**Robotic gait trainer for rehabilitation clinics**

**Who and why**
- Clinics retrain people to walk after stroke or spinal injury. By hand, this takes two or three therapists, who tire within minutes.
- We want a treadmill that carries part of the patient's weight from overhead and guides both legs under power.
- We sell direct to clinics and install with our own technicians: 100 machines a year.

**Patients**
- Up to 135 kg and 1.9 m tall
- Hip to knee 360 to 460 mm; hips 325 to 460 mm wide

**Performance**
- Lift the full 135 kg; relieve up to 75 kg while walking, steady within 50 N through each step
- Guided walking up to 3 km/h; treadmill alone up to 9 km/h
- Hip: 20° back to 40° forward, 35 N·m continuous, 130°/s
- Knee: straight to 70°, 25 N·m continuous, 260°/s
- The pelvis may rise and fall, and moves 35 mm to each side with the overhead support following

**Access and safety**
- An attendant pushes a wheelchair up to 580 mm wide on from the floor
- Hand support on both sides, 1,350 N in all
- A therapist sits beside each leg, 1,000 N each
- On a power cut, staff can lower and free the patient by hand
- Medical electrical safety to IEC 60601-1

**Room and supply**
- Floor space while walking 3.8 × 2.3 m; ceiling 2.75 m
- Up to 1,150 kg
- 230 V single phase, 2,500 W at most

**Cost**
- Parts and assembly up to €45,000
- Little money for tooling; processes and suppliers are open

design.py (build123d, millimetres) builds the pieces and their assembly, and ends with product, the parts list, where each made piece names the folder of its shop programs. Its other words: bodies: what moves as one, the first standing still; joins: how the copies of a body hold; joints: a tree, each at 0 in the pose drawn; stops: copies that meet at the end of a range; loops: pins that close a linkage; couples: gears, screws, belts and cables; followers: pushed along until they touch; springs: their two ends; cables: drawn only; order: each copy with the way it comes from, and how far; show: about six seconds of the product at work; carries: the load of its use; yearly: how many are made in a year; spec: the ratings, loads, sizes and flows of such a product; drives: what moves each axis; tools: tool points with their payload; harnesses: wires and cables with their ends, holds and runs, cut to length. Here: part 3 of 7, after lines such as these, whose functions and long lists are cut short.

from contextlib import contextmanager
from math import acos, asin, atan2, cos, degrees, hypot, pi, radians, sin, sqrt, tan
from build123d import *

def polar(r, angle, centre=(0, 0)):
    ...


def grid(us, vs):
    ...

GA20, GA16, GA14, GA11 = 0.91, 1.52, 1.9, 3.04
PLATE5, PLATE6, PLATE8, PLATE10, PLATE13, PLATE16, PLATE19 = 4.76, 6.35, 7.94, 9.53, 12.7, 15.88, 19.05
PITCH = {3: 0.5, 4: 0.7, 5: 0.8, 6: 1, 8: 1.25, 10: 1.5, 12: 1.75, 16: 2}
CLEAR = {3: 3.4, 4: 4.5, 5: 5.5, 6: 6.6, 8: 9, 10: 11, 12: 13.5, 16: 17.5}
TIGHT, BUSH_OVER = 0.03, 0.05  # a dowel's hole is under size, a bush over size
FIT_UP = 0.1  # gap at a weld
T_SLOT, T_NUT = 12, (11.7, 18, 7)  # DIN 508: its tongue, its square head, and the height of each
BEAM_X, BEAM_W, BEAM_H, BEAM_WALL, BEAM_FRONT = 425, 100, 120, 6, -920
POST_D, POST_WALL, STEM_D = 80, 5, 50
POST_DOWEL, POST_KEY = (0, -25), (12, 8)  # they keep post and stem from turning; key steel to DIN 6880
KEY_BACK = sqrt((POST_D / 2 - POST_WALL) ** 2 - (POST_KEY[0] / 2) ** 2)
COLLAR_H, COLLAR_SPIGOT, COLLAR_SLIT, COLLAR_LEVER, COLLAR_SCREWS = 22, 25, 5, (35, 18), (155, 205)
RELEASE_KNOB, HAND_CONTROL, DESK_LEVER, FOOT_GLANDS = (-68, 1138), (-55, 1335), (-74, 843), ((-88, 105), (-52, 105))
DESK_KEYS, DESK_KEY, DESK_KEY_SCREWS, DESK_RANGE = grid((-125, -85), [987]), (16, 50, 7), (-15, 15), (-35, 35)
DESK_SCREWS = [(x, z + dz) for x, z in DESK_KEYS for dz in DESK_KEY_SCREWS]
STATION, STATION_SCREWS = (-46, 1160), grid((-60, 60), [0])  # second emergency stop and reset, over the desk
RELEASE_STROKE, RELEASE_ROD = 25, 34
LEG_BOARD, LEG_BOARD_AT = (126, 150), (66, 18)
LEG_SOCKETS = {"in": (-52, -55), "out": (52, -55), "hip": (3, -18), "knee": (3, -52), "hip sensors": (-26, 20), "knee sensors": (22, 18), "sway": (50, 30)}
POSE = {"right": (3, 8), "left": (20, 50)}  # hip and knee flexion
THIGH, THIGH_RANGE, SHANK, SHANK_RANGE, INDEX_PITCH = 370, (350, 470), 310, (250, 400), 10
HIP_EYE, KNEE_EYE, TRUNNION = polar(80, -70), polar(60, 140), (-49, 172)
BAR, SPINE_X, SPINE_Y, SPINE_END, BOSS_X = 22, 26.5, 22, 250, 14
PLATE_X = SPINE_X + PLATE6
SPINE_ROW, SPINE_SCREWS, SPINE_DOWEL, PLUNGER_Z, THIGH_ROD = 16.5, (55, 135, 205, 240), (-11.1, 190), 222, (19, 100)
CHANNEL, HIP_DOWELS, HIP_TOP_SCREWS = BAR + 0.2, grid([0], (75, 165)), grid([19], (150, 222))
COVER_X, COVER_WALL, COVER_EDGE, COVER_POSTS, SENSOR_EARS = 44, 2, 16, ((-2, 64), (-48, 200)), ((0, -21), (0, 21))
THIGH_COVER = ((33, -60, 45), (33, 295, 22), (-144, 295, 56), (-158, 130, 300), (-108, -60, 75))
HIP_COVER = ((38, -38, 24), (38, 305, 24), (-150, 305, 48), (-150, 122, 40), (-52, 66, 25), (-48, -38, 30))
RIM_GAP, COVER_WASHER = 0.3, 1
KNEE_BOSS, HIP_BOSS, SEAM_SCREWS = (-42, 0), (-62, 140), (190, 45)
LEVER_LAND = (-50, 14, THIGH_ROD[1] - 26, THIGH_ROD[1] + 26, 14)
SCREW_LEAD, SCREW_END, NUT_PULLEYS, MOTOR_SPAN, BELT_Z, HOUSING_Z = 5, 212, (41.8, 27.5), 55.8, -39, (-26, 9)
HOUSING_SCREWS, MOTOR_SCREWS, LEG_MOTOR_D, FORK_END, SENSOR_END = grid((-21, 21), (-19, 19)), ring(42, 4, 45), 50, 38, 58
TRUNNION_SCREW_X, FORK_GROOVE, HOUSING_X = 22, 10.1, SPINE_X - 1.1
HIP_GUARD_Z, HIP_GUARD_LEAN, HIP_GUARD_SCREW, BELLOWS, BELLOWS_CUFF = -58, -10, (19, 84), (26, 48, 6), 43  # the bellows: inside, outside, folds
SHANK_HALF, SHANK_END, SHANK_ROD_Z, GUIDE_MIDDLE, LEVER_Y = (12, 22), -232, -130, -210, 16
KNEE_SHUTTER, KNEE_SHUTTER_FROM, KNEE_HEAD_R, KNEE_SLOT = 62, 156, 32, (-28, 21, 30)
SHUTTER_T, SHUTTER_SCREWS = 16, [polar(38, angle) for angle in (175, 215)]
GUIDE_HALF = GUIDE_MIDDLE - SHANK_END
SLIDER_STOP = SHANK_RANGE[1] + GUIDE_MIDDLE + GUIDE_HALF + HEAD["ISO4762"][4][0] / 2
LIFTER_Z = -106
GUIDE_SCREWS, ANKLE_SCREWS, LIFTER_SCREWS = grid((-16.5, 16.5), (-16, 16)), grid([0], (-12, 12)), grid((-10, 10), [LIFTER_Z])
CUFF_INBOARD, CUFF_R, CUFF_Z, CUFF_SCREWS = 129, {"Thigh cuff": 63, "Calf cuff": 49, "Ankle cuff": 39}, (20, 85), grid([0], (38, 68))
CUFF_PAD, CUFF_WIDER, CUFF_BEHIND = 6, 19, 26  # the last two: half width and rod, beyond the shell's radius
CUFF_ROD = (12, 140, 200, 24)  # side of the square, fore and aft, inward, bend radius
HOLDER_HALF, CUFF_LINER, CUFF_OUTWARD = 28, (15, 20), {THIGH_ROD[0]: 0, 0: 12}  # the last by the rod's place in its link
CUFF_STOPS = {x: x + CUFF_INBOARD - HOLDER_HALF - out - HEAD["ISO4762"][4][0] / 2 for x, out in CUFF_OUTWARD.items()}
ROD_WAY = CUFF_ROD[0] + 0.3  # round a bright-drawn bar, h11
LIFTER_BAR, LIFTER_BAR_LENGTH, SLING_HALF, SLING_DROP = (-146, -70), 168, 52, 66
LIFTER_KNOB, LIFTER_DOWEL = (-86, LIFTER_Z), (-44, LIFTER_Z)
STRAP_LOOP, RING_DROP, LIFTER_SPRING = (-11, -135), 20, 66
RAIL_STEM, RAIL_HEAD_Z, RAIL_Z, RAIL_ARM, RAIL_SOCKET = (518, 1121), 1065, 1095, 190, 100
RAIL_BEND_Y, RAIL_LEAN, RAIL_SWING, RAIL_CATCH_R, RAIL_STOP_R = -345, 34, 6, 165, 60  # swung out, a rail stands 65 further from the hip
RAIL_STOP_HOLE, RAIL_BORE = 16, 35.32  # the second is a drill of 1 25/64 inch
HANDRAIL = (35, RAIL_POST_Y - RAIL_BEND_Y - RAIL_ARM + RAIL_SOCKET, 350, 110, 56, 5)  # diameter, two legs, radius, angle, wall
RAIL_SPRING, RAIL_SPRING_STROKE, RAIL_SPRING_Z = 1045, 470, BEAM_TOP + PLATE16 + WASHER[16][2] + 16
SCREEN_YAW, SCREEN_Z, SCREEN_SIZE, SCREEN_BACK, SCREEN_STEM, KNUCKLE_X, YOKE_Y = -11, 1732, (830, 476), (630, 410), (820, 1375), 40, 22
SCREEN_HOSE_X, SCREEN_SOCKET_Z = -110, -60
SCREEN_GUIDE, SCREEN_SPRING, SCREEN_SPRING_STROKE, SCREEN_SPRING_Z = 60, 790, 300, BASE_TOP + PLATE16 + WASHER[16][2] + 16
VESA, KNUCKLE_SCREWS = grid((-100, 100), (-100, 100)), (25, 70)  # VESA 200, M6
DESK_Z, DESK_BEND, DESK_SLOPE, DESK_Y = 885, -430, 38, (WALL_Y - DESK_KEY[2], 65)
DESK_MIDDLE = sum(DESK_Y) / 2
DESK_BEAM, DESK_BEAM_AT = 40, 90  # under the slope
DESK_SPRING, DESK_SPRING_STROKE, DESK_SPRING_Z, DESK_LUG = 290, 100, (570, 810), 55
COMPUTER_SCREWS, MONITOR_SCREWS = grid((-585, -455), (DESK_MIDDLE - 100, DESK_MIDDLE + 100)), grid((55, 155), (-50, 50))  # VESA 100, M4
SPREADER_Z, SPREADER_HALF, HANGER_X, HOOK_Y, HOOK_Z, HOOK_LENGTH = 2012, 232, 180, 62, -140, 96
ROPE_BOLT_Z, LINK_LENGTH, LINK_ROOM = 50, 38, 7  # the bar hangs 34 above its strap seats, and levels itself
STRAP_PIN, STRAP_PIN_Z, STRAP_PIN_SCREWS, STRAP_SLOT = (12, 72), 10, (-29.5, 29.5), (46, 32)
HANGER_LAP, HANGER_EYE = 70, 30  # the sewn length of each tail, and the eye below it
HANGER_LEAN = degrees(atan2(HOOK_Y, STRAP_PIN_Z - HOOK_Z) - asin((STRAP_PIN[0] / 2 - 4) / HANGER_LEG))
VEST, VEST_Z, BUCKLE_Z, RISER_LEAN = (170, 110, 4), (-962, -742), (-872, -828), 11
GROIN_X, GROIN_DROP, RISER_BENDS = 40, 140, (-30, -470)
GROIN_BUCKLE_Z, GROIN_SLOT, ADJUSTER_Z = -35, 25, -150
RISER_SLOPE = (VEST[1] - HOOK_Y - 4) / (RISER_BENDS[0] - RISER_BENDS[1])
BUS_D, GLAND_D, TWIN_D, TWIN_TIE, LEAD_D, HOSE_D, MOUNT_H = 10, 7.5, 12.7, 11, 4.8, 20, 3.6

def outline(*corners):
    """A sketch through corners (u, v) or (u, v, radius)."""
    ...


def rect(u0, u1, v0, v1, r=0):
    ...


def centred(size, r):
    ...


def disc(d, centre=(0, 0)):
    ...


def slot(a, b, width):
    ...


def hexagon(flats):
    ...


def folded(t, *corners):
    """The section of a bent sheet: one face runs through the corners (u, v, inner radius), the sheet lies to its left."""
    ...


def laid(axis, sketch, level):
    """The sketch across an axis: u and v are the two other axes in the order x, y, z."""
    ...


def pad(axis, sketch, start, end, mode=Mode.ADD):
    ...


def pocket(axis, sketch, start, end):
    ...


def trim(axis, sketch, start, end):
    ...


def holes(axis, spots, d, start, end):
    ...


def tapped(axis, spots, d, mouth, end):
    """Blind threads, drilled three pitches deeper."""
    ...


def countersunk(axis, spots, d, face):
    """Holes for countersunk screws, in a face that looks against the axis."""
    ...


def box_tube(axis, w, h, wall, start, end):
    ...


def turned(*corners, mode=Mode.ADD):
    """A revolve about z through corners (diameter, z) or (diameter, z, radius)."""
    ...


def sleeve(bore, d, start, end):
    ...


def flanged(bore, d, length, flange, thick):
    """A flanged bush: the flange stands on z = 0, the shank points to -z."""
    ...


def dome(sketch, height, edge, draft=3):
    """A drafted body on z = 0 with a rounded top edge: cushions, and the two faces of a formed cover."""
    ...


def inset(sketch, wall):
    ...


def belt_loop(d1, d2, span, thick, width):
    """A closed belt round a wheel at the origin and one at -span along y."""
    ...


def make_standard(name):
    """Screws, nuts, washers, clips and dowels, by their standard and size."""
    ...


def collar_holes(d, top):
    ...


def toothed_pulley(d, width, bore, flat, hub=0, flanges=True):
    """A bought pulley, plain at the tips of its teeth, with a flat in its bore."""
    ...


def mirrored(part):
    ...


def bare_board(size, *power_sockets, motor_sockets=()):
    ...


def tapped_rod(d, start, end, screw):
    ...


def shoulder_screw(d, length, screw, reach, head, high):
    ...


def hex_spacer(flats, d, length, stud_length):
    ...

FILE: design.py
def make_cover_spacer():
    return hex_spacer(7, 4, COVER_X - COVER_WALL - PLATE_X, 6)


def make_hip_cover_spacer():
    return hex_spacer(7, 4, 12, 6)


def make_strap_sleeve():
    return sleeve(6.4, 15, 0, 12)


def make_hole_plug():
    with BuildPart() as piece:
        turned((0, -6), (15, -6), (17, -COVER_WALL - 0.4), (15.8, -COVER_WALL - 0.4), (15.8, 0.3), (19, 0.3), (18, 1.5), (0, 1.5))
    return piece.part


def make_pelvic_strap():
    """It draws the harness back onto the pad. Unbuckled, it lies over the hip's cover."""
    x, top = PLATE_X + 12, HIP_COVER[0][0]
    with BuildPart() as piece:
        pad("z", folded(2, (-x, -16), (-x, top, COVER_EDGE), (x, top, COVER_EDGE), (x + 22, -110)), -12.5, 12.5)
        holes("x", [(0, 0)], 6.4, -x - 2, -x)
    return piece.part


def make_cover_washer():
    return sleeve(4.1, 9, 0, COVER_WASHER)


def make_cord_post():
    with BuildPart() as piece:
        turned((0, -12), (6.4, -12), (8, -11.2), (8, -2.65), (6.2, -2.65), (6.2, 0), (20, 0), (20, 128), (16, 130), (0, 130))
        holes("x", [(0, 120)], 6, -10, 10)
    return piece.part


# ---- Hip and knee joints: all four share these pieces ----


def rod_way(u=0, v=0):
    """The square hole in which a cuff rod slides, and can't turn."""
    half = ROD_WAY / 2
    return rect(u - half, u + half, v - half, v + half)


def spine_outline():
    return outline((-SPINE_Y, -SPINE_Y, SPINE_Y), (SPINE_Y, -SPINE_Y, SPINE_Y), (SPINE_Y, SPINE_END, 4), (-SPINE_Y, SPINE_END, 4))


def make_joint_spine():
    channel = CHANNEL / 2
    with BuildPart() as piece:
        pad("x", spine_outline(), 0, SPINE_X)
        pocket("x", rect(-30, 30, -30, 35.5), 0, BOSS_X + 0.5)  # its edge stops the knee just past straight
        pocket("x", rect(-channel, channel, 0, SPINE_END), 0, channel)
        holes("x", [(0, 0)], 34.98, 0, BOSS_X + 10)  # seat of a 6003
        holes("x", [(0, 0)], 25, 0, SPINE_X)
        holes("x", grid([SPINE_ROW], SPINE_SCREWS), CLEAR[5], 0, SPINE_X)
        tapped("x", grid([-SPINE_ROW], SPINE_SCREWS), 5, 0, 14)
        holes("x", grid((-channel, channel), [SPINE_DOWEL[1]]), 5, 0, SPINE_X)
        holes("x", [(0, PLUNGER_Z)], 10, 0, SPINE_X)
        holes("x", HIP_DOWELS, 8.02, 0, SPINE_X)
        for side in (-1, 1):
            tapped("y", [*HIP_TOP_SCREWS, HIP_GUARD_SCREW], 4, side * SPINE_Y, side * (SPINE_Y - 8))
        pocket("y", rod_way(*THIGH_ROD), -SPINE_Y, SPINE_Y)
        holes("x", [(0, THIGH_ROD[1])], CLEAR[6], 0, SPINE_X)
    return piece.part


def make_joint_plate():
    with BuildPart() as piece:
        pad("x", [spine_outline(), disc(48), outline((-20, 105), (-20, 235), (-64, 208, 12), (-64, 155, 12))], -PLATE6 / 2, PLATE6 / 2)
        for spots, d in (([(0, 0)], 10), ([(0, PLUNGER_Z)], 22), ([TRUNNION], 12), (grid((-SPINE_ROW, SPINE_ROW), SPINE_SCREWS), CLEAR[5]),
                         ([(0, THIGH_ROD[1])], 6), (COVER_POSTS, 4), (SENSOR_EARS, 3)):
            holes("x", spots, d, -4, 4)
    return piece.part


def make_joint_axle():
    end = BOSS_X + 10
    with BuildPart() as piece:
        turned((6, -end), (16, -end), (17.01, 0.5 - end), (17.01, -BOSS_X), (17.05, 1 - BOSS_X), (17.05, BOSS_X - 1), (17.01, BOSS_X), (17.01, end - 0.5), (16, end), (6, end))
    return piece.part


def make_joint_bearing_outer():
    return sleeve(22.9, 35, 0, 10)


def make_joint_bearing_inner():
    return sleeve(17, 22.8, 0, 10)


def make_trunnion_pin():
    return make_standard("ISO8734 10x20")


def make_fork_pin():
    half = [(10, FORK_GROOVE), (8, FORK_GROOVE), (8, FORK_GROOVE + 1.05), (10, FORK_GROOVE + 1.05), (10, 12.5), (9, 13), (0, 13)]
    with BuildPart() as piece:
        turned(*[(d, -z) for d, z in half[::-1]], *half)
    return piece.part


def make_needle_bearing():
    return sleeve(10.04, 14.04, -5, 5)  # a drawn cup is over size until it is pressed in


def make_trunnion_bush():
    return flanged(10.04, 12 + BUSH_OVER, 6, 18, 1)


def make_joint_potentiometer():
    with BuildPart() as piece:
        pad("x", slot(*SENSOR_EARS, 8), 0, 1.5)
        pad("x", disc(22), 0, 7)
        holes("x", SENSOR_EARS, CLEAR[3], 0, 1.5)
        holes("x", [(0, 0)], 6.1, 0, 5)
    return piece.part


def make_potentiometer_shaft():
    return sleeve(0, 5.96, -17, 5)


def make_nut_housing():
    with BuildPart() as piece:
        pad("z", rect(-HOUSING_X, HOUSING_X, -24, 24, 3), *HOUSING_Z)
        holes("z", [(0, 0)], 36, *HOUSING_Z)
        holes("z", [(0, 0)], 41.98, HOUSING_Z[0], HOUSING_Z[0] + 18)  # seat of a 7905 pair
        tapped("z", HOUSING_SCREWS, 4, HOUSING_Z[0], HOUSING_Z[0] + 9)
        holes("x", [(0, 0)], 10 - TIGHT, -HOUSING_X, HOUSING_X)
        holes("z", grid((-TRUNNION_SCREW_X, TRUNNION_SCREW_X), [0]), 4, 0, HOUSING_Z[1])
    return piece.part


def make_motor_plate():
    with BuildPart() as piece:
        pad("z", outline((26, 24, 3), (-26, 24, 3), (-26, -MOTOR_SPAN - 26, 20), (26, -MOTOR_SPAN - 26, 20)), -PLATE5, 0)
        holes("z", [(0, 0)], 36, -PLATE5, 0)
        holes("z", HOUSING_SCREWS, CLEAR[4], -PLATE5, 0)
        for spots, width in (([(0, 0)], 22.3), (MOTOR_SCREWS, 5)):  # the motor slides in to take the belt, and out to tension it
            pocket("z", [slot((x, y - MOTOR_SPAN - 0.5), (x, y - MOTOR_SPAN + 3), width) for x, y in spots], -PLATE5, 0)
    return piece.part


def make_nut_bearing_outer():
    with BuildPart() as piece:
        turned((33.1, 0), (42, 0), (42, 18), (33.1, 18), (33.1, 14.02), (36.1, 14.02), (36.1, 3.98), (33.1, 3.98))
    return piece.part


def make_nut_bearing_inner():
    with BuildPart() as piece:
        turned((25, 0), (33, 0), (33, 4), (36, 4), (36, 14), (33, 14), (33, 18), (25, 18))
    return piece.part


def make_ball_nut():
    with BuildPart() as piece:
        turned((12.06, -53), (25, -53), (25, HOUSING_Z[0]), (25.01, HOUSING_Z[0] + 1), (25.01, -8), (32, -8), (32, -3), (12.06, -3))
        pocket("z", rect(11.5, 15, -15, 15), -53, HOUSING_Z[0])
    return piece.part


def make_ball_screw():
    with BuildPart() as piece:
        turned((0, SENSOR_END - 10), (8, SENSOR_END - 10), (8, SENSOR_END), (12, SENSOR_END), (12, SCREW_END), (16, SCREW_END), (16, SCREW_END + 3), (0, SCREW_END + 3))
    return piece.part


def make_shaft_nut():
    with BuildPart() as piece:
        add(sleeve(25, 38, 0, 7))
        pocket("z", [Rot(0, 0, 90 * k) * rect(17, 20, -2.5, 2.5) for k in range(4)], 0, 7)
    return piece.part


def make_nut_pulley():
    return toothed_pulley(NUT_PULLEYS[0], 12, 25, 11.5, hub=6)


def make_leg_motor_pulley():
    return toothed_pulley(NUT_PULLEYS[1], 12, 8, 3, flanges=False)  # the belt slides on over its end


def make_leg_belt():
    return belt_loop(*NUT_PULLEYS, MOTOR_SPAN, 1.6, 9)


def make_leg_motor():
    with BuildPart() as piece:
        turned((8.1, -2), (22, -2), (22, 0), (LEG_MOTOR_D, 0), (LEG_MOTOR_D, 108), (32, 108), (32, 124), (0, 124), (0, 90), (36.2, 90), (36.2, 10), (8.1, 10))
        holes("z", MOTOR_SCREWS, 4, 0, 8)
    return piece.part


def make_leg_motor_rotor():
    with BuildPart() as piece:
        turned((0, -20), (8, -20), (8, 10.05), (36, 10.05), (36, 89.95), (0, 89.95))
        pocket("z", rect(3, 5, -5, 5), -20, -6)
    return piece.part


def fork_gap():
    return rect(-5.2, 5.2, -14, 26, 2.5), 9, -9.5


def make_drive_fork():
    with BuildPart() as piece:
        pad("x", outline((-9, -9, 9), (9, -9, 9), (9, FORK_END), (-9, FORK_END)), -10, 10)
        pocket("y", *fork_gap())
        holes("x", [(0, 0)], 10 - TIGHT, -10, 10)
        holes("z", [(0, 0)], 8, 24, FORK_END)
    return piece.part


def make_drive_force_sensor():
    with BuildPart() as piece:
        turned((0, FORK_END - 10), (8, FORK_END - 10), (8, FORK_END), (24, FORK_END), (24, SENSOR_END), (8, SENSOR_END), (8, SENSOR_END - 12), (0, SENSOR_END - 12))
    return piece.part


def guard_place():
    """On the face of a hip's guard, with z along the screw near one end of its swing."""
    return Pos(0, *TRUNNION) * Rot(HIP_GUARD_LEAN, 0, 0) * Pos(0, 0, HIP_GUARD_Z)


def make_hip_guard():
    (_, y, z), (screw_x, screw_z) = guard_place().position, HIP_GUARD_SCREW
    end, root = ((v, z + (v - y) * tan(radians(HIP_GUARD_LEAN))) for v in (-136, -SPINE_Y - GA16))
    half = [(26, 0), (26, -42, 3), (39, -42, 3), (39, -135, 18)]  # the sensors' wires pass beside its neck
    with BuildPart() as piece:
        pad("x", folded(GA16, end, (*root, 1.6), (root[0], screw_z - 8)), -39, 39)
        blank = Pos(0, -y) * outline(*half, *[(-c[0], *c[1:]) for c in half[::-1]])
        extrude(guard_place() * blank, 60, both=True, mode=Mode.INTERSECT)
        extrude(guard_place() * slot((0, 0), (0, 7), 27), 3, both=True, mode=Mode.SUBTRACT)
        holes("y", grid((-screw_x, screw_x), [screw_z]), CLEAR[4], -SPINE_Y - GA16, -SPINE_Y)
    return piece.part

def screw_reach(flexion):
    """From a hip's trunnion to its lever's eye."""
    y, z = polar(hypot(*HIP_EYE), degrees(atan2(*HIP_EYE[::-1])) - flexion)
    return hypot(TRUNNION[0] - z, TRUNNION[1] - y)


def hip_bellows(hand):
    (inside, outside, folds), length = BELLOWS, screw_reach(POSE[hand][0]) + HIP_GUARD_Z - BELLOWS_CUFF
    crests = [(inside + 2 if k % 2 else outside, -1 - (length - 2) * k / 2 / folds) for k in range(2 * folds + 1)]
    with BuildPart() as piece:
        turned((40, 0), (outside, 0), *crests, (outside, -length), (24, -length), (24, 2 - length), *[(d - 2, z) for d, z in crests[::-1]], (40, -1))
    return piece.part


def make_right_hip_bellows():
    return hip_bellows("right")


def make_left_hip_bellows():
    return hip_bellows("left")


def joint_head(eye):
    pad("x", disc(22), -BOSS_X, BOSS_X)
    holes("x", [(0, 0)], 17, -BOSS_X, BOSS_X)
    holes("x", [eye], 14, -5, 5)


def make_thigh_bar():
    half, (short, long) = BAR / 2, THIGH_RANGE
    with BuildPart() as piece:
        pad("x", outline((-20, 20, 20), (-20, -12, 20), (-half, -34, 20), (-half, -300, 3), (half, -300, 3), (half, -34, 20), (20, -12, 20), (20, 20, 20)), -half, half)
        pad("x", outline((0, -95), (half, -95), (half, HIP_EYE[1] - 11, 7), (HIP_EYE[0] + 11, HIP_EYE[1] - 11, 11), (HIP_EYE[0] + 11, HIP_EYE[1] + 5, 11), (half, -44, 10), (half, -38), (0, -38)), -5, 5)
        joint_head(HIP_EYE)
        holes("x", [(0, PLUNGER_Z - length) for length in range(short, long + 1, INDEX_PITCH)], 5.1, -half, half)
        pocket("x", slot((SPINE_DOWEL[0], SPINE_DOWEL[1] - short), (SPINE_DOWEL[0], SPINE_DOWEL[1] - long), 5.2), -half, half)
    return piece.part


def make_shank_link():
    x, y = SHANK_HALF
    with BuildPart() as piece:
        pad("x", outline((-y, y, y), (-y, SHANK_END, 3), (y, SHANK_END, 3), (y, y, y)), -x, x)
        pad("x", [disc(2 * KNEE_HEAD_R), (disc(2 * KNEE_SHUTTER) & outline((0, 0), polar(200, KNEE_SHUTTER_FROM), (-200, -200), (0, -200))).face()], -x, x)
        pad("x", [slot((0, 0), KNEE_EYE, 22), outline((0, 0), KNEE_EYE, polar(KNEE_SHUTTER, KNEE_SHUTTER_FROM))], -5, 5)
        fillet([edge for edge in piece.edges().filter_by(Axis.X) if edge.is_interior], 6)
        joint_head(KNEE_EYE)
        pocket("y", rod_way(0, SHANK_ROD_Z), -y, y)
        holes("x", [(LEVER_Y, SHANK_ROD_Z), *LIFTER_SCREWS], 6, -x, x)
        holes("x", [(u, GUIDE_MIDDLE + v) for u, v in GUIDE_SCREWS], 5, -x, x)
        holes("x", SHUTTER_SCREWS, 4, -x, x)
    return piece.part


def make_knee_shutter():
    """It ends short of the shank's slider, which runs up into the cover for a short leg."""
    edge = -BAR / 2 - 1
    with BuildPart() as piece:
        pad("x", disc(2 * KNEE_SHUTTER), -SHUTTER_T / 2, SHUTTER_T / 2)
        trim("x", outline((0, 0), polar(200, KNEE_SHUTTER_FROM), (-200, -200), (edge, -200), (edge, 0)), -SHUTTER_T, SHUTTER_T)
        pocket("x", disc(52), -SHUTTER_T, SHUTTER_T)
        holes("x", SHUTTER_SCREWS, CLEAR[4], -SHUTTER_T, SHUTTER_T)
    return piece.part


def make_shank_guide():
    with BuildPart() as piece:
        pad("z", rect(-GUIDE_HALF, GUIDE_HALF, -SHANK_HALF[1], SHANK_HALF[1], 3), 0, 27.5)
        pocket("z", rect(-GUIDE_HALF, GUIDE_HALF, -BAR / 2 - 0.1, BAR / 2 + 0.1), 0, 12.2)
        holes("z", [(v, u) for u, v in GUIDE_SCREWS], CLEAR[5], 0, 27.5)
        holes("z", [(0, 0)], 10, 0, 27.5)
    return piece.part


def make_shank_slider():
    short, long = SHANK_RANGE
    with BuildPart() as piece:
        pad("z", rect(-6, 6, -BAR / 2, BAR / 2), -19, 225)
        holes("x", [(0, length + GUIDE_MIDDLE) for length in range(short, long + 1, INDEX_PITCH)], 5.1, -6, 6)
        holes("x", ANKLE_SCREWS, CLEAR[6], -6, 6)
        holes("x", [(0, SLIDER_STOP)], 4, -6, 6)
    return piece.part


def make_ankle_clamp():
    (x, y), z = SHANK_HALF, SHANK_RANGE[0] + SHANK_END
    with BuildPart() as piece:
        pad("y", rect(-x, x, -z, z), -y, y)
        pocket("y", rod_way(), -y, y)
        holes("x", ANKLE_SCREWS, 6, -x, x)
        holes("x", [(LEVER_Y, 0)], 6, -x, x)
    return piece.part


def seam_place(z):
    """On the thigh cover's front seam at that height, with z pointing out."""
    a, b = THIGH_COVER[2:4] if z > THIGH_COVER[3][1] else THIGH_COVER[3:5]
    return Pos(0, a[0] + (b[0] - a[0]) * (z - a[1]) / (b[1] - a[1]), z) * Rot(degrees(atan2(a[1] - b[1], a[0] - b[0])), 0, 0)


def seam_screw(z, side):
    return seam_place(z) * Rot(0, 3 * side, 0) * Pos(10 * side)


def cover_body(corners, boss, wall=0):
    """Half a drive cover as a solid on z = 0, or the room inside it."""
    with BuildPart() as piece:
        add(dome(inset(outline(*corners), wall) if wall else outline(*corners), COVER_X - wall, COVER_EDGE - wall))
        add(dome(disc(102 - 2.3 * wall, boss), 16 - wall, 7 - wall, draft=30).translate((0, 0, COVER_X - 10)))
        if corners == THIGH_COVER:
            land = rect(*LEVER_LAND)
            add(dome(inset(land, wall / 2) if wall else land, 4, 4 - wall, draft=45).translate((0, 0, COVER_X - 1 - wall)))
    return piece.part


def thigh_cover_notches():
    """Outline and height from the rim: for the spine, the shank, the cuff rod and the cables, and three vents."""
    return [(rect(-27, 60, 195, 320, 22), COVER_X + 1), (rect(KNEE_SLOT[0], 60, -80, KNEE_SLOT[1]), KNEE_SLOT[2]), (rect(20, 60, THIGH_ROD[1] - 8, THIGH_ROD[1] + 8), 30),
            (rect(-160, -124, 246, 320), 9), *[(rect(y - 2.5, y + 2.5, 280, 320), 19) for y in (-70, -80, -90)]]


def hip_cover_notches():
    """For the thigh bar and the drive, the hip arm and the knee's cables, and the hip's cables."""
    return [(outline((-100, -60), (60, -60), (60, 10), (0, 10), (0, 110), (-100, 110)), 18), (rect(-100, -36, -8, 110), 28),
            (rect(-14, 45, 290, 320), 14), (rect(-160, -104, 274, 320), 9)]


def make_left_thigh_cover():
    """Its x and y are the joint's y and z."""
    flat = Plane.YZ.location.inverse()
    with BuildPart() as piece:
        add(cover_body(THIGH_COVER, KNEE_BOSS))
        add(cover_body(THIGH_COVER, KNEE_BOSS, COVER_WALL), mode=Mode.SUBTRACT)
        for sketch, height in [(disc(800), RIM_GAP), *thigh_cover_notches()]:
            pocket("z", sketch, 0, height)
        holes("z", COVER_POSTS, 5, 0, 60)
        holes("z", [(0, THIGH_ROD[1])], 16, 0, 60)
        for z in SEAM_SCREWS:
            with Locations(flat * seam_screw(z, 1)):
                Cylinder(2.5, 8, mode=Mode.SUBTRACT)
    return piece.part


def make_right_thigh_cover():
    return mirrored(make_left_thigh_cover())


def make_right_hip_cover():
    with BuildPart() as piece:
        add(cover_body(HIP_COVER, HIP_BOSS))
        add(cover_body(HIP_COVER, HIP_BOSS, COVER_WALL), mode=Mode.SUBTRACT)
        for sketch, height in [(disc(800), RIM_GAP), *hip_cover_notches()]:
            pocket("z", sketch, 0, height)
        holes("z", COVER_POSTS, 5, 0, 60)
        holes("z", [(0, THIGH_ROD[1])], 16, 0, 60)
        holes("x", [(z, x) for x, z in HIP_TOP_SCREWS], 5, SPINE_Y, 60)
    return piece.part


def make_left_hip_cover():
    return mirrored(make_right_hip_cover())


def make_seam_strap():
    drop = 16 * tan(radians(3))
    with BuildPart() as piece:
        pad("y", outline((-16, -7.5), (16, -7.5), (16, -COVER_WALL - drop), (0, -COVER_WALL), (-16, -COVER_WALL - drop)), -7, 7)
        for side in (-1, 1):
            with Locations(Rot(0, 3 * side, 0) * Pos(10 * side)):
                Cylinder(2, 20, mode=Mode.SUBTRACT)
    return piece.part


def bent_rod(d, first, second, radius, angle, wall=0, square=False):
    """Its corner is the origin; one leg lies along -y, the other turns toward +x."""
    with BuildPart() as piece:
        with BuildLine():
            FilletPolyline((0, -first), (0, 0), polar(second, 90 - angle), radius=radius)
        with BuildSketch(Plane.XZ.offset(first)):
            if square:
                Rectangle(d, d)
            else:
                Circle(d / 2)
            if wall:
                Circle(d / 2 - wall, mode=Mode.SUBTRACT)
        sweep()
    return piece.part


def make_cuff_rod():
    side, _, end, _ = CUFF_ROD
    with BuildPart() as piece:
        add(bent_rod(*CUFF_ROD, 90, square=True))
        holes("y", grid(CUFF_STOPS.values(), [0]), 4, -side, side)
        tapped("x", [(0, 0)], 6, end, end - 16)
    return piece.part


def make_cuff_liner():
    side, length = CUFF_LINER
    with BuildPart() as piece:
        pad("z", centred([side + BUSH_OVER] * 2, 0), -length, 0)
        pocket("z", rod_way(), -length, 0)
    return piece.part


def make_cuff_holder():
    half = [(HOLDER_HALF, -18, 3), (HOLDER_HALF, 12, 3), (12, 12, 8), (12, 80, 3)]
    with BuildPart() as piece:
        pad("y", outline(*half, *[(-c[0], *c[1:]) for c in half[::-1]]), -11, 11)
        pocket("y", rect(-HOLDER_HALF, HOLDER_HALF, 24, 80), -1, 11)
        pocket("x", centred([CUFF_LINER[0]] * 2, 0), -HOLDER_HALF, HOLDER_HALF)
        holes("z", [(0, 0)], 6, -18, 0)
        holes("y", CUFF_SCREWS, 5, -11, 0)
    return piece.part


def cuff_layer(name, inside, thick):
    """The section of a cuff's shell or lining, that far inside the shell's back."""
    r, half, back = CUFF_R[name], CUFF_R[name] + CUFF_WIDER - inside, -11 - inside
    bend = r + PLATE5 - inside - thick
    return folded(thick, (half, back - r - 30), (half, back, bend), (-half, back, bend), (-half, back - r - 30))


def cuff(name):
    """A shell of the middle size, open in front; other sizes go on the rod with their own holders."""
    with BuildPart() as piece:
        pad("z", cuff_layer(name, 0, PLATE5), *CUFF_Z)
        countersunk("y", CUFF_SCREWS, 5, -11 - PLATE5)
    return piece.part


def cuff_pad(name):
    """It covers the screws, and stands over the shell's edges."""
    with BuildPart() as piece:
        pad("z", cuff_layer(name, PLATE5, CUFF_PAD), CUFF_Z[0] - 5, CUFF_Z[1] + 5)
    return piece.part


def make_thigh_cuff_pad():
    return cuff_pad("Thigh cuff")


def make_calf_cuff_pad():
    return cuff_pad("Calf cuff")


def make_ankle_cuff_pad():
    return cuff_pad("Ankle cuff")


def make_thigh_cuff():
    return cuff("Thigh cuff")


def make_calf_cuff():
    return cuff("Calf cuff")


def make_ankle_cuff():
    return cuff("Ankle cuff")


def cuff_strap(name):
    """It closes the shell in front of the leg, and wraps it as far as the holder on both sides."""
    r, half = CUFF_R[name], CUFF_R[name] + CUFF_WIDER + 2
    side = [(half, -2 * r - 32, r - 20), (half, -9, r + PLATE5), (12.5, -9)]
    with BuildPart() as piece:
        pad("z", folded(2, *[(-c[0], *c[1:]) for c in side[::-1]], *side), CUFF_Z[0] + 7.5, CUFF_Z[1] - 7.5)
    return piece.part


def make_thigh_cuff_strap():
    return cuff_strap("Thigh cuff")


def make_calf_cuff_strap():
    return cuff_strap("Calf cuff")


def make_ankle_cuff_strap():
    return cuff_strap("Ankle cuff")


def make_lifter_arm():
    with BuildPart() as piece:
        pad("x", rect(LIFTER_KNOB[0] - 30, SHANK_HALF[1], LIFTER_Z - 13, LIFTER_Z + 13, 4), -PLATE8 / 2, PLATE8 / 2)
        holes("x", LIFTER_SCREWS, CLEAR[6], -4, 4)
        holes("x", [LIFTER_KNOB, LIFTER_DOWEL], 6.2, -4, 4)
    return piece.part


def make_lifter_crank():
    """It comes off the arm, with bar and straps, when the knob is undone."""
    (y, z), root = LIFTER_BAR, LIFTER_DOWEL[0] + 14
    with BuildPart() as piece:
        pad("x", outline((root, LIFTER_Z - 13, 4), (root, LIFTER_Z + 13, 4), (y + 17, LIFTER_Z + 13, 6), (y + 9, z + 12, 10), (y - 15, z + 12, 10), (y - 4, LIFTER_Z - 13, 26)), -PLATE8 / 2, PLATE8 / 2)
        for spot, d in ((LIFTER_BAR, CLEAR[6]), (LIFTER_KNOB, 6), (LIFTER_DOWEL, 6 - TIGHT)):
            holes("x", [spot], d, -4, 4)
    return piece.part


def make_lifter_bar():
    return tapped_rod(14, 0, LIFTER_BAR_LENGTH, 6)


def make_lifter_strap():
    """Over the bar, down through the spring's ring and back up through a ladder lock; its tail serves the longest shank."""
    y, z = STRAP_LOOP
    tail = (y - 2, z + 10, 10), (y + 1.8, z + 28, 10), (y + 1.8, -40, 2), (y - 6.5, -40, 2), (y - 32, -225)
    with BuildPart() as piece:
        pad("x", folded(2, (9, -25), (9, 9, 7), (-9, 9, 7), (y + 2, z - 0.8, 2), (y - 2, z - 0.8, 2), *tail), -12.5, 12.5)
    return piece.part


def webbing_lock(width, layers, length):
    """An adjuster that grips the webbing which runs through it along z; its toothed bar is left off"""
    with BuildPart() as piece:
        pad("y", centred((width + 8, length), 4), -layers / 2 - 3, layers / 2 + 3)
        pocket("z", centred((width + 0.4, layers), 0), -length, length)
        pocket("y", [rect(-width / 2, width / 2, side * length / 12, side * length / 3) for side in (-1, 1)], -layers - 3, layers + 3)
    return piece.part


def make_ladder_lock():
    return webbing_lock(25, 4.2, 30)


def make_riser_adjuster():
    return webbing_lock(38, 6.2, 42)


def make_groin_buckle():
    """Its two halves latched, and its sliding bar left off"""
    with BuildPart() as piece:
        pad("z", centred((50, 66), 4), 0, 4)
        pad("z", centred((50, 30), 4), 4, 11)
        pocket("z", [rect(-20, 20, y - 3, y + 3) for y in (1 - GROIN_SLOT, GROIN_SLOT - 1)], 0, 4)
    return piece.part


def make_anchor_strap():
    """It hangs a groin buckle from the vest's hem, and is sewn through on both sides."""
    with BuildPart() as piece:
        pad("x", folded(2, (VEST[2], 200), (VEST[2], 0, 2), (0, 0, 2), (0, 75)), -19, 19)
    return piece.part


def make_strap_ring():
    with BuildPart() as piece:
        sweep(laid("x", disc(1.6), 0), laid("y", outline((0, 0), (15, 0, 2), (15, -RING_DROP, 15), (-15, -RING_DROP, 15), (-15, 0, 2)), 0).outer_wire())
    return piece.part


def make_lifter_spring():
    with BuildPart() as piece:
        turned((0, -13), *[(16 - 3 * (k % 2), -13 - 2.5 * k) for k in range(17)], (0, 13 - LIFTER_SPRING))
        for z, turn in ((-7, (0, 90, 0)), (7 - LIFTER_SPRING, (90, 0, 0))):
            with Locations((0, 0, z)):
                Torus(7, 1, rotation=turn)
    return piece.part


def make_foot_sling():
    half = [(SLING_HALF + 2, -25), (SLING_HALF + 2, 0.8, 2), (SLING_HALF - 2, 0.8, 2), (SLING_HALF - 2, -SLING_DROP, 25)]
    with BuildPart() as piece:
        pad("y", folded(2, *[(-c[0], *c[1:]) for c in half], *half[::-1]), -12.5, 12.5)
    return piece.part


def make_leg_drive_board():
    return bare_board(LEG_BOARD, LEG_SOCKETS["in"], LEG_SOCKETS["out"], motor_sockets=(LEG_SOCKETS["hip"], LEG_SOCKETS["knee"]))


# ---- Handrails, screen, desk and harness ----


def collar_slit():
    return rect(-COLLAR_SLIT / 2, COLLAR_SLIT / 2, -COLLAR_SPIGOT - 6, COLLAR_H + 6), 44, 24


def collar_seat():
    x, y = COLLAR_LEVER
    return rect(x - 15, x + 20, y, y + 30, 6), COLLAR_H, 1


def make_post_collar():
    """A slit collar, which its lever draws shut on the stem."""
    spigot, bore, (x, y) = POST_D - 2 * POST_WALL - 0.1, STEM_D + 0.1, COLLAR_LEVER
    with BuildPart() as piece:
        turned((bore, -COLLAR_SPIGOT), (spigot - 2, -COLLAR_SPIGOT), (spigot, 1 - COLLAR_SPIGOT), (spigot, 0), (88, 0), (88, COLLAR_H - 2), (84, COLLAR_H), (bore, COLLAR_H))
        pocket("x", *collar_slit())
        pocket("z", *collar_seat())
        holes("y", [(x, COLLAR_H / 2)], CLEAR[8], 0, y)
        holes("y", [(x, COLLAR_H / 2)], 8, -44, 0)
        collar_holes(6, 0)
    return piece.part


def make_rail_stem():
    return sleeve(STEM_D - 12, STEM_D, 0, RAIL_STEM[1] - RAIL_STEM[0])  # tube that is sold ground to h9


def make_stem_plug():
    return sleeve(8, STEM_D - 12 - 2 * FIT_UP, -25, 0)


def make_stem_cap():
    with BuildPart() as piece:
        pad("z", disc(62), 0, PLATE6)
        countersunk("z", [(0, 0)], 8, 0)
    return piece.part


def make_index_plate():
    """It carries the rail head and its catch; the head's dowel swings across the middle hole."""
    with BuildPart() as piece:
        pad("z", outline((36, 34, 30), (-36, 34, 30), (-16, -RAIL_CATCH_R - 16, 12), (16, -RAIL_CATCH_R - 16, 12)), -PLATE16, 0)
        for y, d in ((0, STEM_D + 2 * FIT_UP), (-RAIL_STOP_R, RAIL_STOP_HOLE), (-RAIL_CATCH_R, 12)):
            holes("z", [(0, y)], d, -PLATE16, 0)
    return piece.part


def lifting_spring_tube(stroke):
    """Of an upright gas spring, with its stud on z = 0."""
    end = -stroke - 70
    with BuildPart() as piece:
        turned((0, end), (22, end), (22, 0), (8, 0), (8, 9), (0, 9))
        holes("z", [(0, 0)], 10.1, end, end + 20)
        holes("z", [(0, 0)], 19.1, end + 20, -40)
    return piece.part


def lifting_spring_rod(length, stroke):
    piston = length - stroke - 50
    with BuildPart() as piece:
        turned((0, 0), (22, 0), (22, 10), (10, 10), (10, piston), (19, piston), (19, piston + 10), (0, piston + 10))
    return piece.part


def make_rail_spring_tube():
    return lifting_spring_tube(RAIL_SPRING_STROKE)


def make_rail_spring_rod():
    return lifting_spring_rod(RAIL_SPRING, RAIL_SPRING_STROKE)


def make_screen_spring_tube():
    return lifting_spring_tube(SCREEN_SPRING_STROKE)


def make_screen_spring_rod():
    return lifting_spring_rod(SCREEN_SPRING, SCREEN_SPRING_STROKE)


def make_desk_spring_tube():
    return lifting_spring_tube(DESK_SPRING_STROKE)


def make_desk_spring_rod():
    return lifting_spring_rod(DESK_SPRING, DESK_SPRING_STROKE)


def make_screen_stem():
    return sleeve(STEM_D - 8, STEM_D, 0, SCREEN_STEM[1] - SCREEN_STEM[0])


def make_screen_guide():
    """It stands on the gas spring, leads the stem's foot in the post, and can't pass the collar."""
    d, spigot = POST_D - 2 * POST_WALL - 0.2, STEM_D - 8.3
    with BuildPart() as piece:
        turned((0, -SCREEN_GUIDE), (d - 2, -SCREEN_GUIDE), (d, 1 - SCREEN_GUIDE), (d, 0), (spigot, 0), (spigot, 39), (spigot - 2, 40), (0, 40))
        tapped("z", [(0, 0)], 8, -SCREEN_GUIDE, 14 - SCREEN_GUIDE)
    return piece.part


def guide_gap():
    half = POST_KEY[0] / 2 + 0.1
    return rect(-half, half, KEY_BACK - POST_KEY[1] - 6, 50, 5.6), -20, 0.5


def make_stem_guide():
    with BuildPart() as piece:
        turned((32, -20), (67.8, -20), (69.8, -19), (69.8, 0), (STEM_D - 12.3, 0), (STEM_D - 12.3, 39), (STEM_D - 14, 40), (26, 40), (26, -15), (32, -15))
        pocket("z", *guide_gap())
    return piece.part


def catch_notches():
    """They are radial slots, so that the pin finds them wherever welding has drawn the index plate."""
    return [(slot(*[polar(RAIL_CATCH_R + k, side * RAIL_SWING / 2 - 90) for k in (-1.5, 1.5)], 8.06), 0, 9) for side in (-1, 1)]


def make_rail_head():
    """It turns on the stem; the two notches under its nose take the catch."""
    high, axis = RAIL_STEM[1] - RAIL_HEAD_Z - 0.3, RAIL_Z - RAIL_HEAD_Z
    with BuildPart() as piece:
        pad("z", outline((38, 36, 33), (-38, 36, 33), (-24, -RAIL_ARM, 5), (24, -RAIL_ARM, 5)), 0, high)
        holes("z", [(0, 0)], STEM_D + 0.05, 0, high)
        for notch in catch_notches():
            pocket("z", *notch)
        holes("z", [(0, -RAIL_STOP_R)], 8 - TIGHT, 0, 18)
        holes("y", [(0, axis)], RAIL_BORE, -RAIL_ARM, RAIL_SOCKET - RAIL_ARM)  # for drawn tube to EN 10305-1
        with Locations(Plane((0, RAIL_SOCKET - RAIL_ARM, axis), z_dir=(0, 1, 0))):
            Cone(RAIL_BORE / 2, 0, RAIL_BORE / 2 / tan(radians(59)), align=(Align.CENTER, Align.CENTER, Align.MIN), mode=Mode.SUBTRACT)  # the drill's point
        holes("z", [(0, RAIL_SOCKET / 2 - RAIL_ARM)], 8, 0, axis)
    return piece.part


def make_handrail():
    return bent_rod(*HANDRAIL)


def make_rail_plug():
    bore = HANDRAIL[0] - 2 * HANDRAIL[5] - 0.2
    with BuildPart() as piece:
        turned((0, -14), (bore, -14), (bore, 0), (HANDRAIL[0], 0), (HANDRAIL[0], 6, 4), (0, 6))
    return piece.part


def make_emergency_stop_box():
    with BuildPart() as piece:
        pad("y", rect(-28, 28, -24, 55, 6), -50, 50)
        holes("y", [(0, 0)], HANDRAIL[0], -50, 50)
        pocket("y", rect(-1, 1, -24, 0), -50, 50)
        holes("z", [(0, 0)], 22, 30, 55)
    return piece.part


def make_emergency_stop_button():
    with BuildPart() as piece:
        turned((0, -25), (22, -25), (22, 12), (40, 12), (40, 28, 9), (0, 28))
    return piece.part


def make_desk_stop_box():
    with BuildPart() as piece:
        pad("z", rect(-68, 68, -20, 20, 5), 0, 4)
        pad("z", rect(-52, 52, -32, 32, 6), 0, 40)
        pad("z", disc(28, (28, 0)), 40, 46)  # reset button
        holes("z", [(-22, 0)], 22, 15, 40)
        holes("z", STATION_SCREWS, CLEAR[5], 0, 4)
    return piece.part


def make_desk_stop_button():
    return make_emergency_stop_button()


def make_screen_crank():
    with BuildPart() as piece:
        pad("z", slot((0, 0), (KNUCKLE_X, 0), 60), 0, PLATE8)
        holes("z", [(KNUCKLE_X, 0)], CLEAR[10], 0, PLATE8)
    return piece.part


def knuckle_flat():
    return rect(-26, 26, -8, 114), 28, YOKE_Y


def make_screen_knuckle():
    with BuildPart() as piece:
        turned((0, 0), (56, 0), (56, 106, 6), (0, 106))
        pocket("y", *knuckle_flat())
        tapped("z", [(0, 0)], 10, 0, 15)
        tapped("y", grid([0], KNUCKLE_SCREWS), 8, YOKE_Y, YOKE_Y - 17)
    return piece.part


def make_screen_yoke():
    low = SCREEN_STEM[1] + PLATE8 - SCREEN_Z
    with BuildPart() as piece:
        pad("y", outline((-120, 120, 10), (-120, -120, 10), (KNUCKLE_X - 28, -220, 30), (KNUCKLE_X - 28, low + 5, 6), (KNUCKLE_X + 28, low + 5, 6), (KNUCKLE_X + 28, -220, 30), (120, -120, 10), (120, 120, 10)), 0, PLATE6)
        holes("y", VESA, CLEAR[6], 0, PLATE6)
        holes("y", [(KNUCKLE_X, low + z) for z in KNUCKLE_SCREWS], CLEAR[8], 0, PLATE6)
    return piece.part


def make_patient_screen():
    with BuildPart() as piece:
        pad("y", centred([v - 8 for v in SCREEN_SIZE], 12), 0, 22)
        pocket("y", centred([v - 36 for v in SCREEN_SIZE], 1), 21, 22)
        holes("y", VESA, 6, 0, 10)
        pad("y", rect(-200, -130, SCREEN_SOCKET_Z, 20, 4), -16, 0)  # socket bay
    return piece.part


def make_screen_spacer():
    return hex_spacer(10, 6, 40, 14)


def screen_cover_body(wall=0):
    """A rim round the display, and a bevelled back."""
    with BuildPart() as piece:
        for axis, k, mode in (("y", 0, Mode.ADD), ("x", 1, Mode.INTERSECT)):
            edge, crown = SCREEN_SIZE[k] / 2, SCREEN_BACK[k] / 2
            section = outline((-edge - 2.1, -10), (edge + 2.1, -10), (edge, 30, 16), (crown, 70, 30), (-crown, 70, 30), (-edge, 30, 16))
            pad(axis, inset(section, wall) if wall else section, -500, 500, mode)
        fillet([edge for edge in piece.edges() if edge.length < 200], 10 - wall)
    return piece.part


def screen_cover_notches():
    """For the yoke, the cable and the display's switch."""
    return [(rect(KNUCKLE_X - 32, KNUCKLE_X + 32, -260, -220), 30), (rect(SCREEN_HOSE_X - 16, SCREEN_HOSE_X + 16, -260, -200), 52), (disc(32, (-350, -185)), 70)]


def make_screen_cover():
    with BuildPart() as piece:
        add(screen_cover_body())
        add(screen_cover_body(COVER_WALL), mode=Mode.SUBTRACT)
        pocket("z", rect(-500, 500, -500, 500), -10, 0)
        for sketch, height in screen_cover_notches():
            pocket("z", sketch, 0, height)
        holes("z", VESA, 7, 60, 70)
    return piece.part


def make_desk_cheek():
    with BuildPart() as piece:
        pad("y", outline((-425, 790, 6), (-145, 790, 6), (-145, 911, 6), (-250, 911, 12), (-250, 958, 12), (-62, 958, 10), (-62, 1086, 15), (-180, 1086, 30), (-425, 895, 10)), -PLATE10, 0)
        holes("y", DESK_SCREWS, CLEAR[8], -PLATE10, 0)
    return piece.part


def make_desk_key():
    with BuildPart() as piece:
        pad("y", centred(DESK_KEY[:2], 0), -DESK_KEY[2], 0)
        holes("y", grid([0], DESK_KEY_SCREWS), 8.4, -DESK_KEY[2], 0)
    return piece.part


def make_desk_slide():
    """The lever's nut runs in its slot, and draws it against the inside of the column's wall."""
    (x, z), (low, high) = DESK_LEVER, DESK_RANGE
    top, end = DESK_KEYS[0][1] + 35, z - high - 10
    with BuildPart() as piece:
        pad("y", outline((-140, top, 6), (-140, z, 40), (x - 25, end - 18, 6), (x + 17, end - 18, 6), (x + 17, top, 6)), 0, PLATE10)
        pocket("y", slot((x, end), (x, z - low + 10), T_SLOT), 0, PLATE10)
        holes("y", DESK_SCREWS, 8, 0, PLATE10)
    return piece.part


def make_lever_boss():
    return sleeve(8.4, 22, 0, 15)


def desk_lug():
    pad("z", outline((0, -16), (DESK_LUG + 16, -16, 15), (DESK_LUG + 16, 16, 15), (0, 16)), 0, PLATE10)


def make_desk_lug():
    with BuildPart() as piece:
        desk_lug()
        holes("z", [(DESK_LUG, 0)], 8, 0, PLATE10)
    return piece.part


def make_column_lug():
    """The foot of the desk's gas spring stands in its recess."""
    with BuildPart() as piece:
        desk_lug()
        holes("z", [(DESK_LUG, 0)], 24, PLATE10 - 3, PLATE10)
    return piece.part


def make_desk_beam():
    with BuildPart() as piece:
        box_tube("y", DESK_BEAM, DESK_BEAM, 3, DESK_Y[0] - DESK_MIDDLE, 70)
    return piece.part


def desk_slope():
    return Pos(DESK_BEND, DESK_MIDDLE) * Rot(0, -DESK_SLOPE, 0)


def make_desk_shelf():
    with BuildPart() as piece:
        pad("y", folded(PLATE5, polar(185, DESK_SLOPE, (DESK_BEND, 0)), (DESK_BEND, 0, 6), (-605, 0)), *DESK_Y)
        holes("z", COMPUTER_SCREWS, 5, -PLATE5, 0)
        with Locations(*[desk_slope() * Pos(*spot) for spot in MONITOR_SCREWS]):
            Hole(2.5, 6)
    return piece.part


def make_therapist_computer():
    with BuildPart() as piece:
        pad("z", rect(-600, -435, DESK_Y[0] + 3, DESK_Y[1] - 3, 5), -88, 0)
        holes("z", COMPUTER_SCREWS, 4, -9, 0)
    return piece.part


def make_keyboard():
    with BuildPart() as piece:
        pad("z", rect(-55, 55, -130, 130, 5), 0, 10)
        pad("z", [Pos(19 * i, 19 * j) * rect(-8, 8, -8, 8) for i, j in grid(range(-2, 3), range(-6, 7))], 10, 13)
    return piece.part


def make_touch_screen():
    with BuildPart() as piece:
        pad("z", rect(8, 202, -133, 133, 8), 0, 30)
        pocket("z", rect(22, 188, -119, 119, 1), 29, 30)
        holes("z", MONITOR_SCREWS, 4, 0, 9)
    return piece.part


def make_hand_control():
    with BuildPart() as piece:
        add(dome(rect(-28, 28, -88, 88, 14), 24, 6))
        pad("z", [disc(14, spot) for spot in grid((-11, 11), (5, 30, 55))], 24, 25.5)
        holes("z", [(0, 0)], 32.1, 0, 4)
    return piece.part


def make_holding_magnet():
    return sleeve(0, 32, 0, 4)


def make_ball_knob():
    """The knob with its rod, whose collar takes the cable's nipple."""
    with BuildPart() as piece:
        turned((0, -RELEASE_ROD), (7.9, -RELEASE_ROD), (7.9, 4 - RELEASE_ROD), (6, 4 - RELEASE_ROD), (6, 6), (12, 6), (12, 30), (0, 30))
        with Locations((0, 0, 42)):
            Sphere(18)
    return piece.part


def make_knob_guide():
    """Its inner end seats the cable's sheath."""
    end = -RELEASE_ROD - 10
    with BuildPart() as piece:
        turned((0, end), (10.2, end), (10.2, -8), (12, -8), (12, 0), (0, 0))
        pad("z", hexagon(17), 0, 6)
        for d, start, stop_at in ((5.2, end, 0), (6.06, -RELEASE_ROD, 6), (8, -RELEASE_ROD, 4 + RELEASE_STROKE - RELEASE_ROD)):
            holes("z", [(0, 0)], d, start, stop_at)
    return piece.part


def strap_slots():
    return [(Pos(x, 0) * centred(STRAP_SLOT, 5.6), -35, -30) for x in (-HANGER_X, HANGER_X)]


def make_spreader_bar():
    with BuildPart() as piece:
        box_tube("x", 50, 70, 4, -SPREADER_HALF, SPREADER_HALF)
        holes("y", [(0, ROPE_BOLT_Z - 35)], 12.1, -25, 25)
        holes("z", [(0, 0)], 34, 0, 35)
        holes("z", [(x + dx, 0) for x, dx in grid((-HANGER_X, HANGER_X), STRAP_PIN_SCREWS)], CLEAR[4], -35, 0)
        for cut in strap_slots():
            pocket("z", *cut)
    return piece.part


def make_strap_pin():
    """It lies across the slot on the spreader's floor; its screws only keep it there."""
    d, length = STRAP_PIN
    with BuildPart() as piece:
        pad("x", disc(d), -length / 2, length / 2)
        holes("z", grid(STRAP_PIN_SCREWS, [0]), 4, -d, d)
    return piece.part


def make_spreader_plug():
    with BuildPart() as piece:
        pad("z", rect(-31.04, 31.04, -21.04, 21.04, 4), -14, 0)  # its ribs, as pressed in
        pad("z", rect(-35, 35, -25, 25, 8), 0, 5)
    return piece.part


def make_rope_bolt():
    return shoulder_screw(12, 50, 10, 16, 18, 9)


def make_link_spacer():
    return sleeve(12.2, 20, 0, 20.5 - LINK_ROOM)


def make_rope_link():
    """It has no gate: the rope's eye is spliced through it."""
    with BuildPart() as piece:
        sweep(laid("y", disc(6), 0), laid("x", slot((0, 10), (0, LINK_LENGTH - 10), 20), 0).outer_wire())
    return piece.part


def hanger_run(up, out, *radius):
    """Along a leg of the hanger strap from its hook's bar, and outward from the leg's inner face."""
    return (*polar(out + 4, HANGER_LEAN, polar(up, 90 + HANGER_LEAN, (HOOK_Y, HOOK_Z))), *radius)


def make_hanger_strap():
    """It hangs over a strap pin. Each tail goes round a hook, and lies back on its leg for the stitching."""
    half = [hanger_run(*corner) for corner in ((HANGER_EYE + HANGER_LAP, -3.2), (HANGER_EYE - 3, -3.2, 8), (6, -11, 8), (-7, -11, 4), (-7, 3, 4))]
    r = STRAP_PIN[0] / 2
    with BuildPart() as piece:
        pad("x", folded(3, *half, (0, STRAP_PIN_Z + (r + 3) / sin(radians(HANGER_LEAN)), r), *[(-c[0], *c[1:]) for c in half[::-1]]), -19, 19)
    return piece.part


def make_hanger_sleeve():
    """It wraps a tail and its leg; a box stitch with a cross, 30 x 60, goes through all the layers."""
    half = [(0.5, -5.2), (28, -5.2, 3.1), (28, 5, 3.1)]
    with BuildPart() as piece:
        pad("z", folded(2, *half, *[(-c[0], *c[1:]) for c in half[::-1]]), 0, HANGER_LAP)
    return piece.part


def make_snap_hook():
    # Its spring gate is drawn shut, as one with the hook
    lean = 25 * tan(radians(RISER_LEAN))
    with BuildPart() as piece:
        sweep(laid("x", disc(8), 0), laid("y", outline((0, 0), (25, 0, 5.5), (25, -HOOK_LENGTH - lean, 5), (-25, lean - HOOK_LENGTH, 6), (-25, 0, 5.5)), 0).outer_wire())
    return piece.part


def riser_run(z, out=0, *radius):
    return 4 + RISER_SLOPE * (RISER_BENDS[0] - z) + out, z, *radius


def make_harness_riser():
    """Its tail runs back through an adjuster, and round the adjuster's bar."""
    tail = riser_run(-65, -12.6), *[riser_run(ADJUSTER_Z - 27, y, 3) for y in (-12.6, -0.2)], riser_run(-55, -0.2, 30), (-4, -18, 30)
    with BuildPart() as piece:
        pad("x", folded(3, *tail, (-4, 4, 4), (4, 4, 4), *[riser_run(z, 0, 30) for z in RISER_BENDS], (VEST[1] - HOOK_Y, -580)), -19, 19)
    return piece.part


def make_harness_vest():
    x, y, thick = VEST
    with BuildPart() as piece:
        pad("z", folded(thick, (6, -y), (x, -y, 52), (x, y, 52), (-x, y, 52), (-x, -y, 52), (-6, -y)), 0, VEST_Z[1] - VEST_Z[0])
    return piece.part


def make_groin_strap():
    """Sewn to the vest's back, and drawn tight through a buckle in front."""
    front, back, top = VEST[2] - VEST[1], VEST[1] + 2, GROIN_BUCKLE_Z - GROIN_SLOT
    tail = (-VEST[1], top - 60), (-VEST[1], top, 2), (front, top, 2)
    with BuildPart() as piece:
        pad("x", folded(2, *tail, (front, -GROIN_DROP, 70), (back, -GROIN_DROP, 90), (back, 60)), -19, 19)
    return piece.part

def make_groin_pad():
    front, back, z = VEST[2] - VEST[1] + 2, VEST[1], 2 - GROIN_DROP
    with BuildPart() as piece:
        pad("x", folded(8, (front, -10), (front, z, 62), (back, z, 82), (back, -10)), -32, 32)
    return piece.part


def make_buckle_tab():
    with BuildPart() as piece:
        pad("y", folded(2, (52, 8), (26, 8, 2), (26, 0, 2), (112, 0)), -12.5, 12.5)
    return piece.part


def make_vest_buckle():
    with BuildPart() as piece:
        pad("z", rect(-36, 36, -18, 18, 4), 0, 4)
        pad("z", rect(-24, 24, -18, 18, 4), 4, 11)
        pocket("z", [rect(-10, 10, y - 8, y + 8, 4) for y in (-20, 20)] + [rect(x - 2, x + 2, -13, 13) for x in (-28, 28)], 0, 11)
    return piece.part


# ---- What holds the cables ----


def tie_mount(side):
    with BuildPart() as piece:
        pad("z", centred((side, side), 1.5), 0, 1.2)
        pad("z", rect(-4, 4, -3, 3), 1.2, MOUNT_H)
        pocket("y", rect(-2, 2, 1.2, 2.6), -3, 3)
    return piece.part


def make_small_tie_mount():
    return tie_mount(16)


def make_tie_mount():
    return tie_mount(28)


def tie_strap(d):
    """A strap round a tube of that diameter, with a saddle toward -y."""
    with BuildPart() as piece:
        pad("z", [disc(d + 2.4), rect(-3, 3, -d / 2 - MOUNT_H, 0)], -4, 4)
        pocket("x", rect(-d / 2 - 2.6, -d / 2 - 1.3, -2, 2), -3, 3)
        holes("z", [(0, 0)], d, -4, 4)
    return piece.part


def make_post_strap():
    return tie_strap(POST_D)


def make_motor_strap():
    return tie_strap(LEG_MOTOR_D)


def cable_gland(d, cable, high):
    with BuildPart() as piece:
        turned((0, -8), (d, -8), (d, 0), (d + 3, 0), (d + 3, high, 3), (0, high))
        for z in (0, high / 2 - 2):
            pad("z", hexagon(d + 4), z, z + 4)
        holes("z", [(0, 0)], cable + 0.1, -8, high)
    return piece.part


def make_small_gland():
    return cable_gland(12, LEAD_D, 18)


def make_cable_gland():
    return cable_gland(16, GLAND_D, 18)


def make_bus_gland():
    return cable_gland(16, BUS_D, 18)


def make_twin_gland():
    """Its insert has a hole for each of the two cables, drawn as one"""
    return cable_gland(20, TWIN_D, 18)


def grommet(bore, hole, wall):
    with BuildPart() as piece:
        turned((bore, -wall - 3), (hole + 1, -wall - 3), (hole + 4, -wall), (hole, -wall), (hole, 0), (hole + 6, 0), (hole + 6, 2.5, 2), (bore, 2.5))
    return piece.part


def make_beam_grommet():
    return grommet(42, 50, BEAM_WALL)


def make_hose_grommet():
    return grommet(HOSE_D + 3, 32, GA14)


# ---- What each piece is made of, or bought as ----
STEEL, SHEET, STAINLESS = "mild steel S235", "steel DC01", "stainless steel 304"
ALU, ALU_HARD, ALU_SHEET, ACETAL = "aluminium 6061-T6", "aluminium 7075-T6", "aluminium 5052-H32", "acetal (POM)"
WHITE, GREY, BLACK, ORANGE = "#f2f2ee paint", "dark grey paint", "black paint", "#e8500f paint"
IVORY, DARK, SATIN, ZINC, BRIGHT = "#f2f1ea plastic", "#1c1c1e plastic", "anodised aluminium", "zinc steel", "stainless steel"
PIECES = {}


def made(material, finish, *names, **words):
    for name in names:
        PIECES[name] = {"folder": name.lower().replace(" ", "_"), "material": material, "finish": finish, **words}


def bought(name, sold_as, material, finish, grams, *threads, **words):
    PIECES[name] = {"bought": sold_as, "material": material, "finish": finish, "grams": grams, **words}
    if threads:
        PIECES[name]["threads"] = [t for group in threads for t in group]


def thread(axis, spots, d, start, end, male=False, pitch=None):
    def point(spot, level):
        return [*spot[:"xyz".index(axis)], level, *spot["xyz".index(axis):]]
    return [{"male": male, "d": d, "pitch": pitch or PITCH[d], "from": point(s, start), "to": point(s, end)} for s in spots]


def stud(d, start, end, pitch=None):
    return thread("z", [(0, 0)], d, start, end, True, pitch)


def socket(d, start, end, pitch=None):
    return thread("z", [(0, 0)], d, start, end, False, pitch)


bought("Clamp lever", "adjustable clamping lever 45, M6x20", "zinc", DARK, 35, stud(6, 0, -20))
bought("Star knob", "star knob 25, M6x16", "PA6", DARK, 10, stud(6, 0, -16))
bought("Plunger body", "index plunger M10x1, pin 5, travel 5", "steel", ZINC, 10, stud(10, 0, -15, 1))
bought("Plunger pin", "index plunger M10x1, pin 5, travel 5", "steel", DARK, 10)
bought("Post lever", "adjustable clamping lever 78, M8x40", "zinc", DARK, 120, stud(8, 0, -40))
bought("Slot nut", "T-slot nut DIN 508, M8 for a 12 slot", "steel", "blackened steel", 24, socket(8, T_NUT[2], -T_NUT[2]))
for name, sold_as, d, length, grams in (("Rail catch", "M12x1.5, pin 8, travel 8", 12, 15, (10, 34)), ("Stay", "M16x1.5, pin 10, travel 12", 16, 26, (35, 45)),
                                        ("Latch", "M16x1.5 with position sensor, hardened pin 10, travel 12", 16, 26, (45, 45))):
    bought(f"{name} body", f"index plunger {sold_as}", "steel", ZINC, grams[0], stud(d, 0, -length, 1.5))
    bought(f"{name} pin", f"index plunger {sold_as}", "steel", DARK, grams[1])
bought("Gate sensor", "inductive sensor M12x1 x 35 with lock nut, flush, range 4, 5 to 30 V", "brass", ZINC, 25, stud(12, 0, -PLATE19, 1))
bought("Latch spacer", "distance ring 16x24x3 for index plungers", "steel", ZINC, 6)
bought("Latch bush", "hardened press-fit bush DIN 179, 10x15x12", "steel", "steel", 9)
bought("Board spacer", "hexagon standoff M3x8, male and female", "brass", "brass", 2, stud(3, 0, -6), socket(3, 8, 2))

made(STEEL, GREY, "Base plate", "Right beam", "Left beam", "Bearing pedestal", "Tension rail", "Deck pedestal", "Foot stay", "Hood stay", "Post nut", "Seat post")
made(ALU, "black anodised aluminium", "Seat block")
made(STEEL, WHITE, "Rail post", "Screen post", "Post foot", "Earth tab")
made("steel C45", ZINC, "Post key")
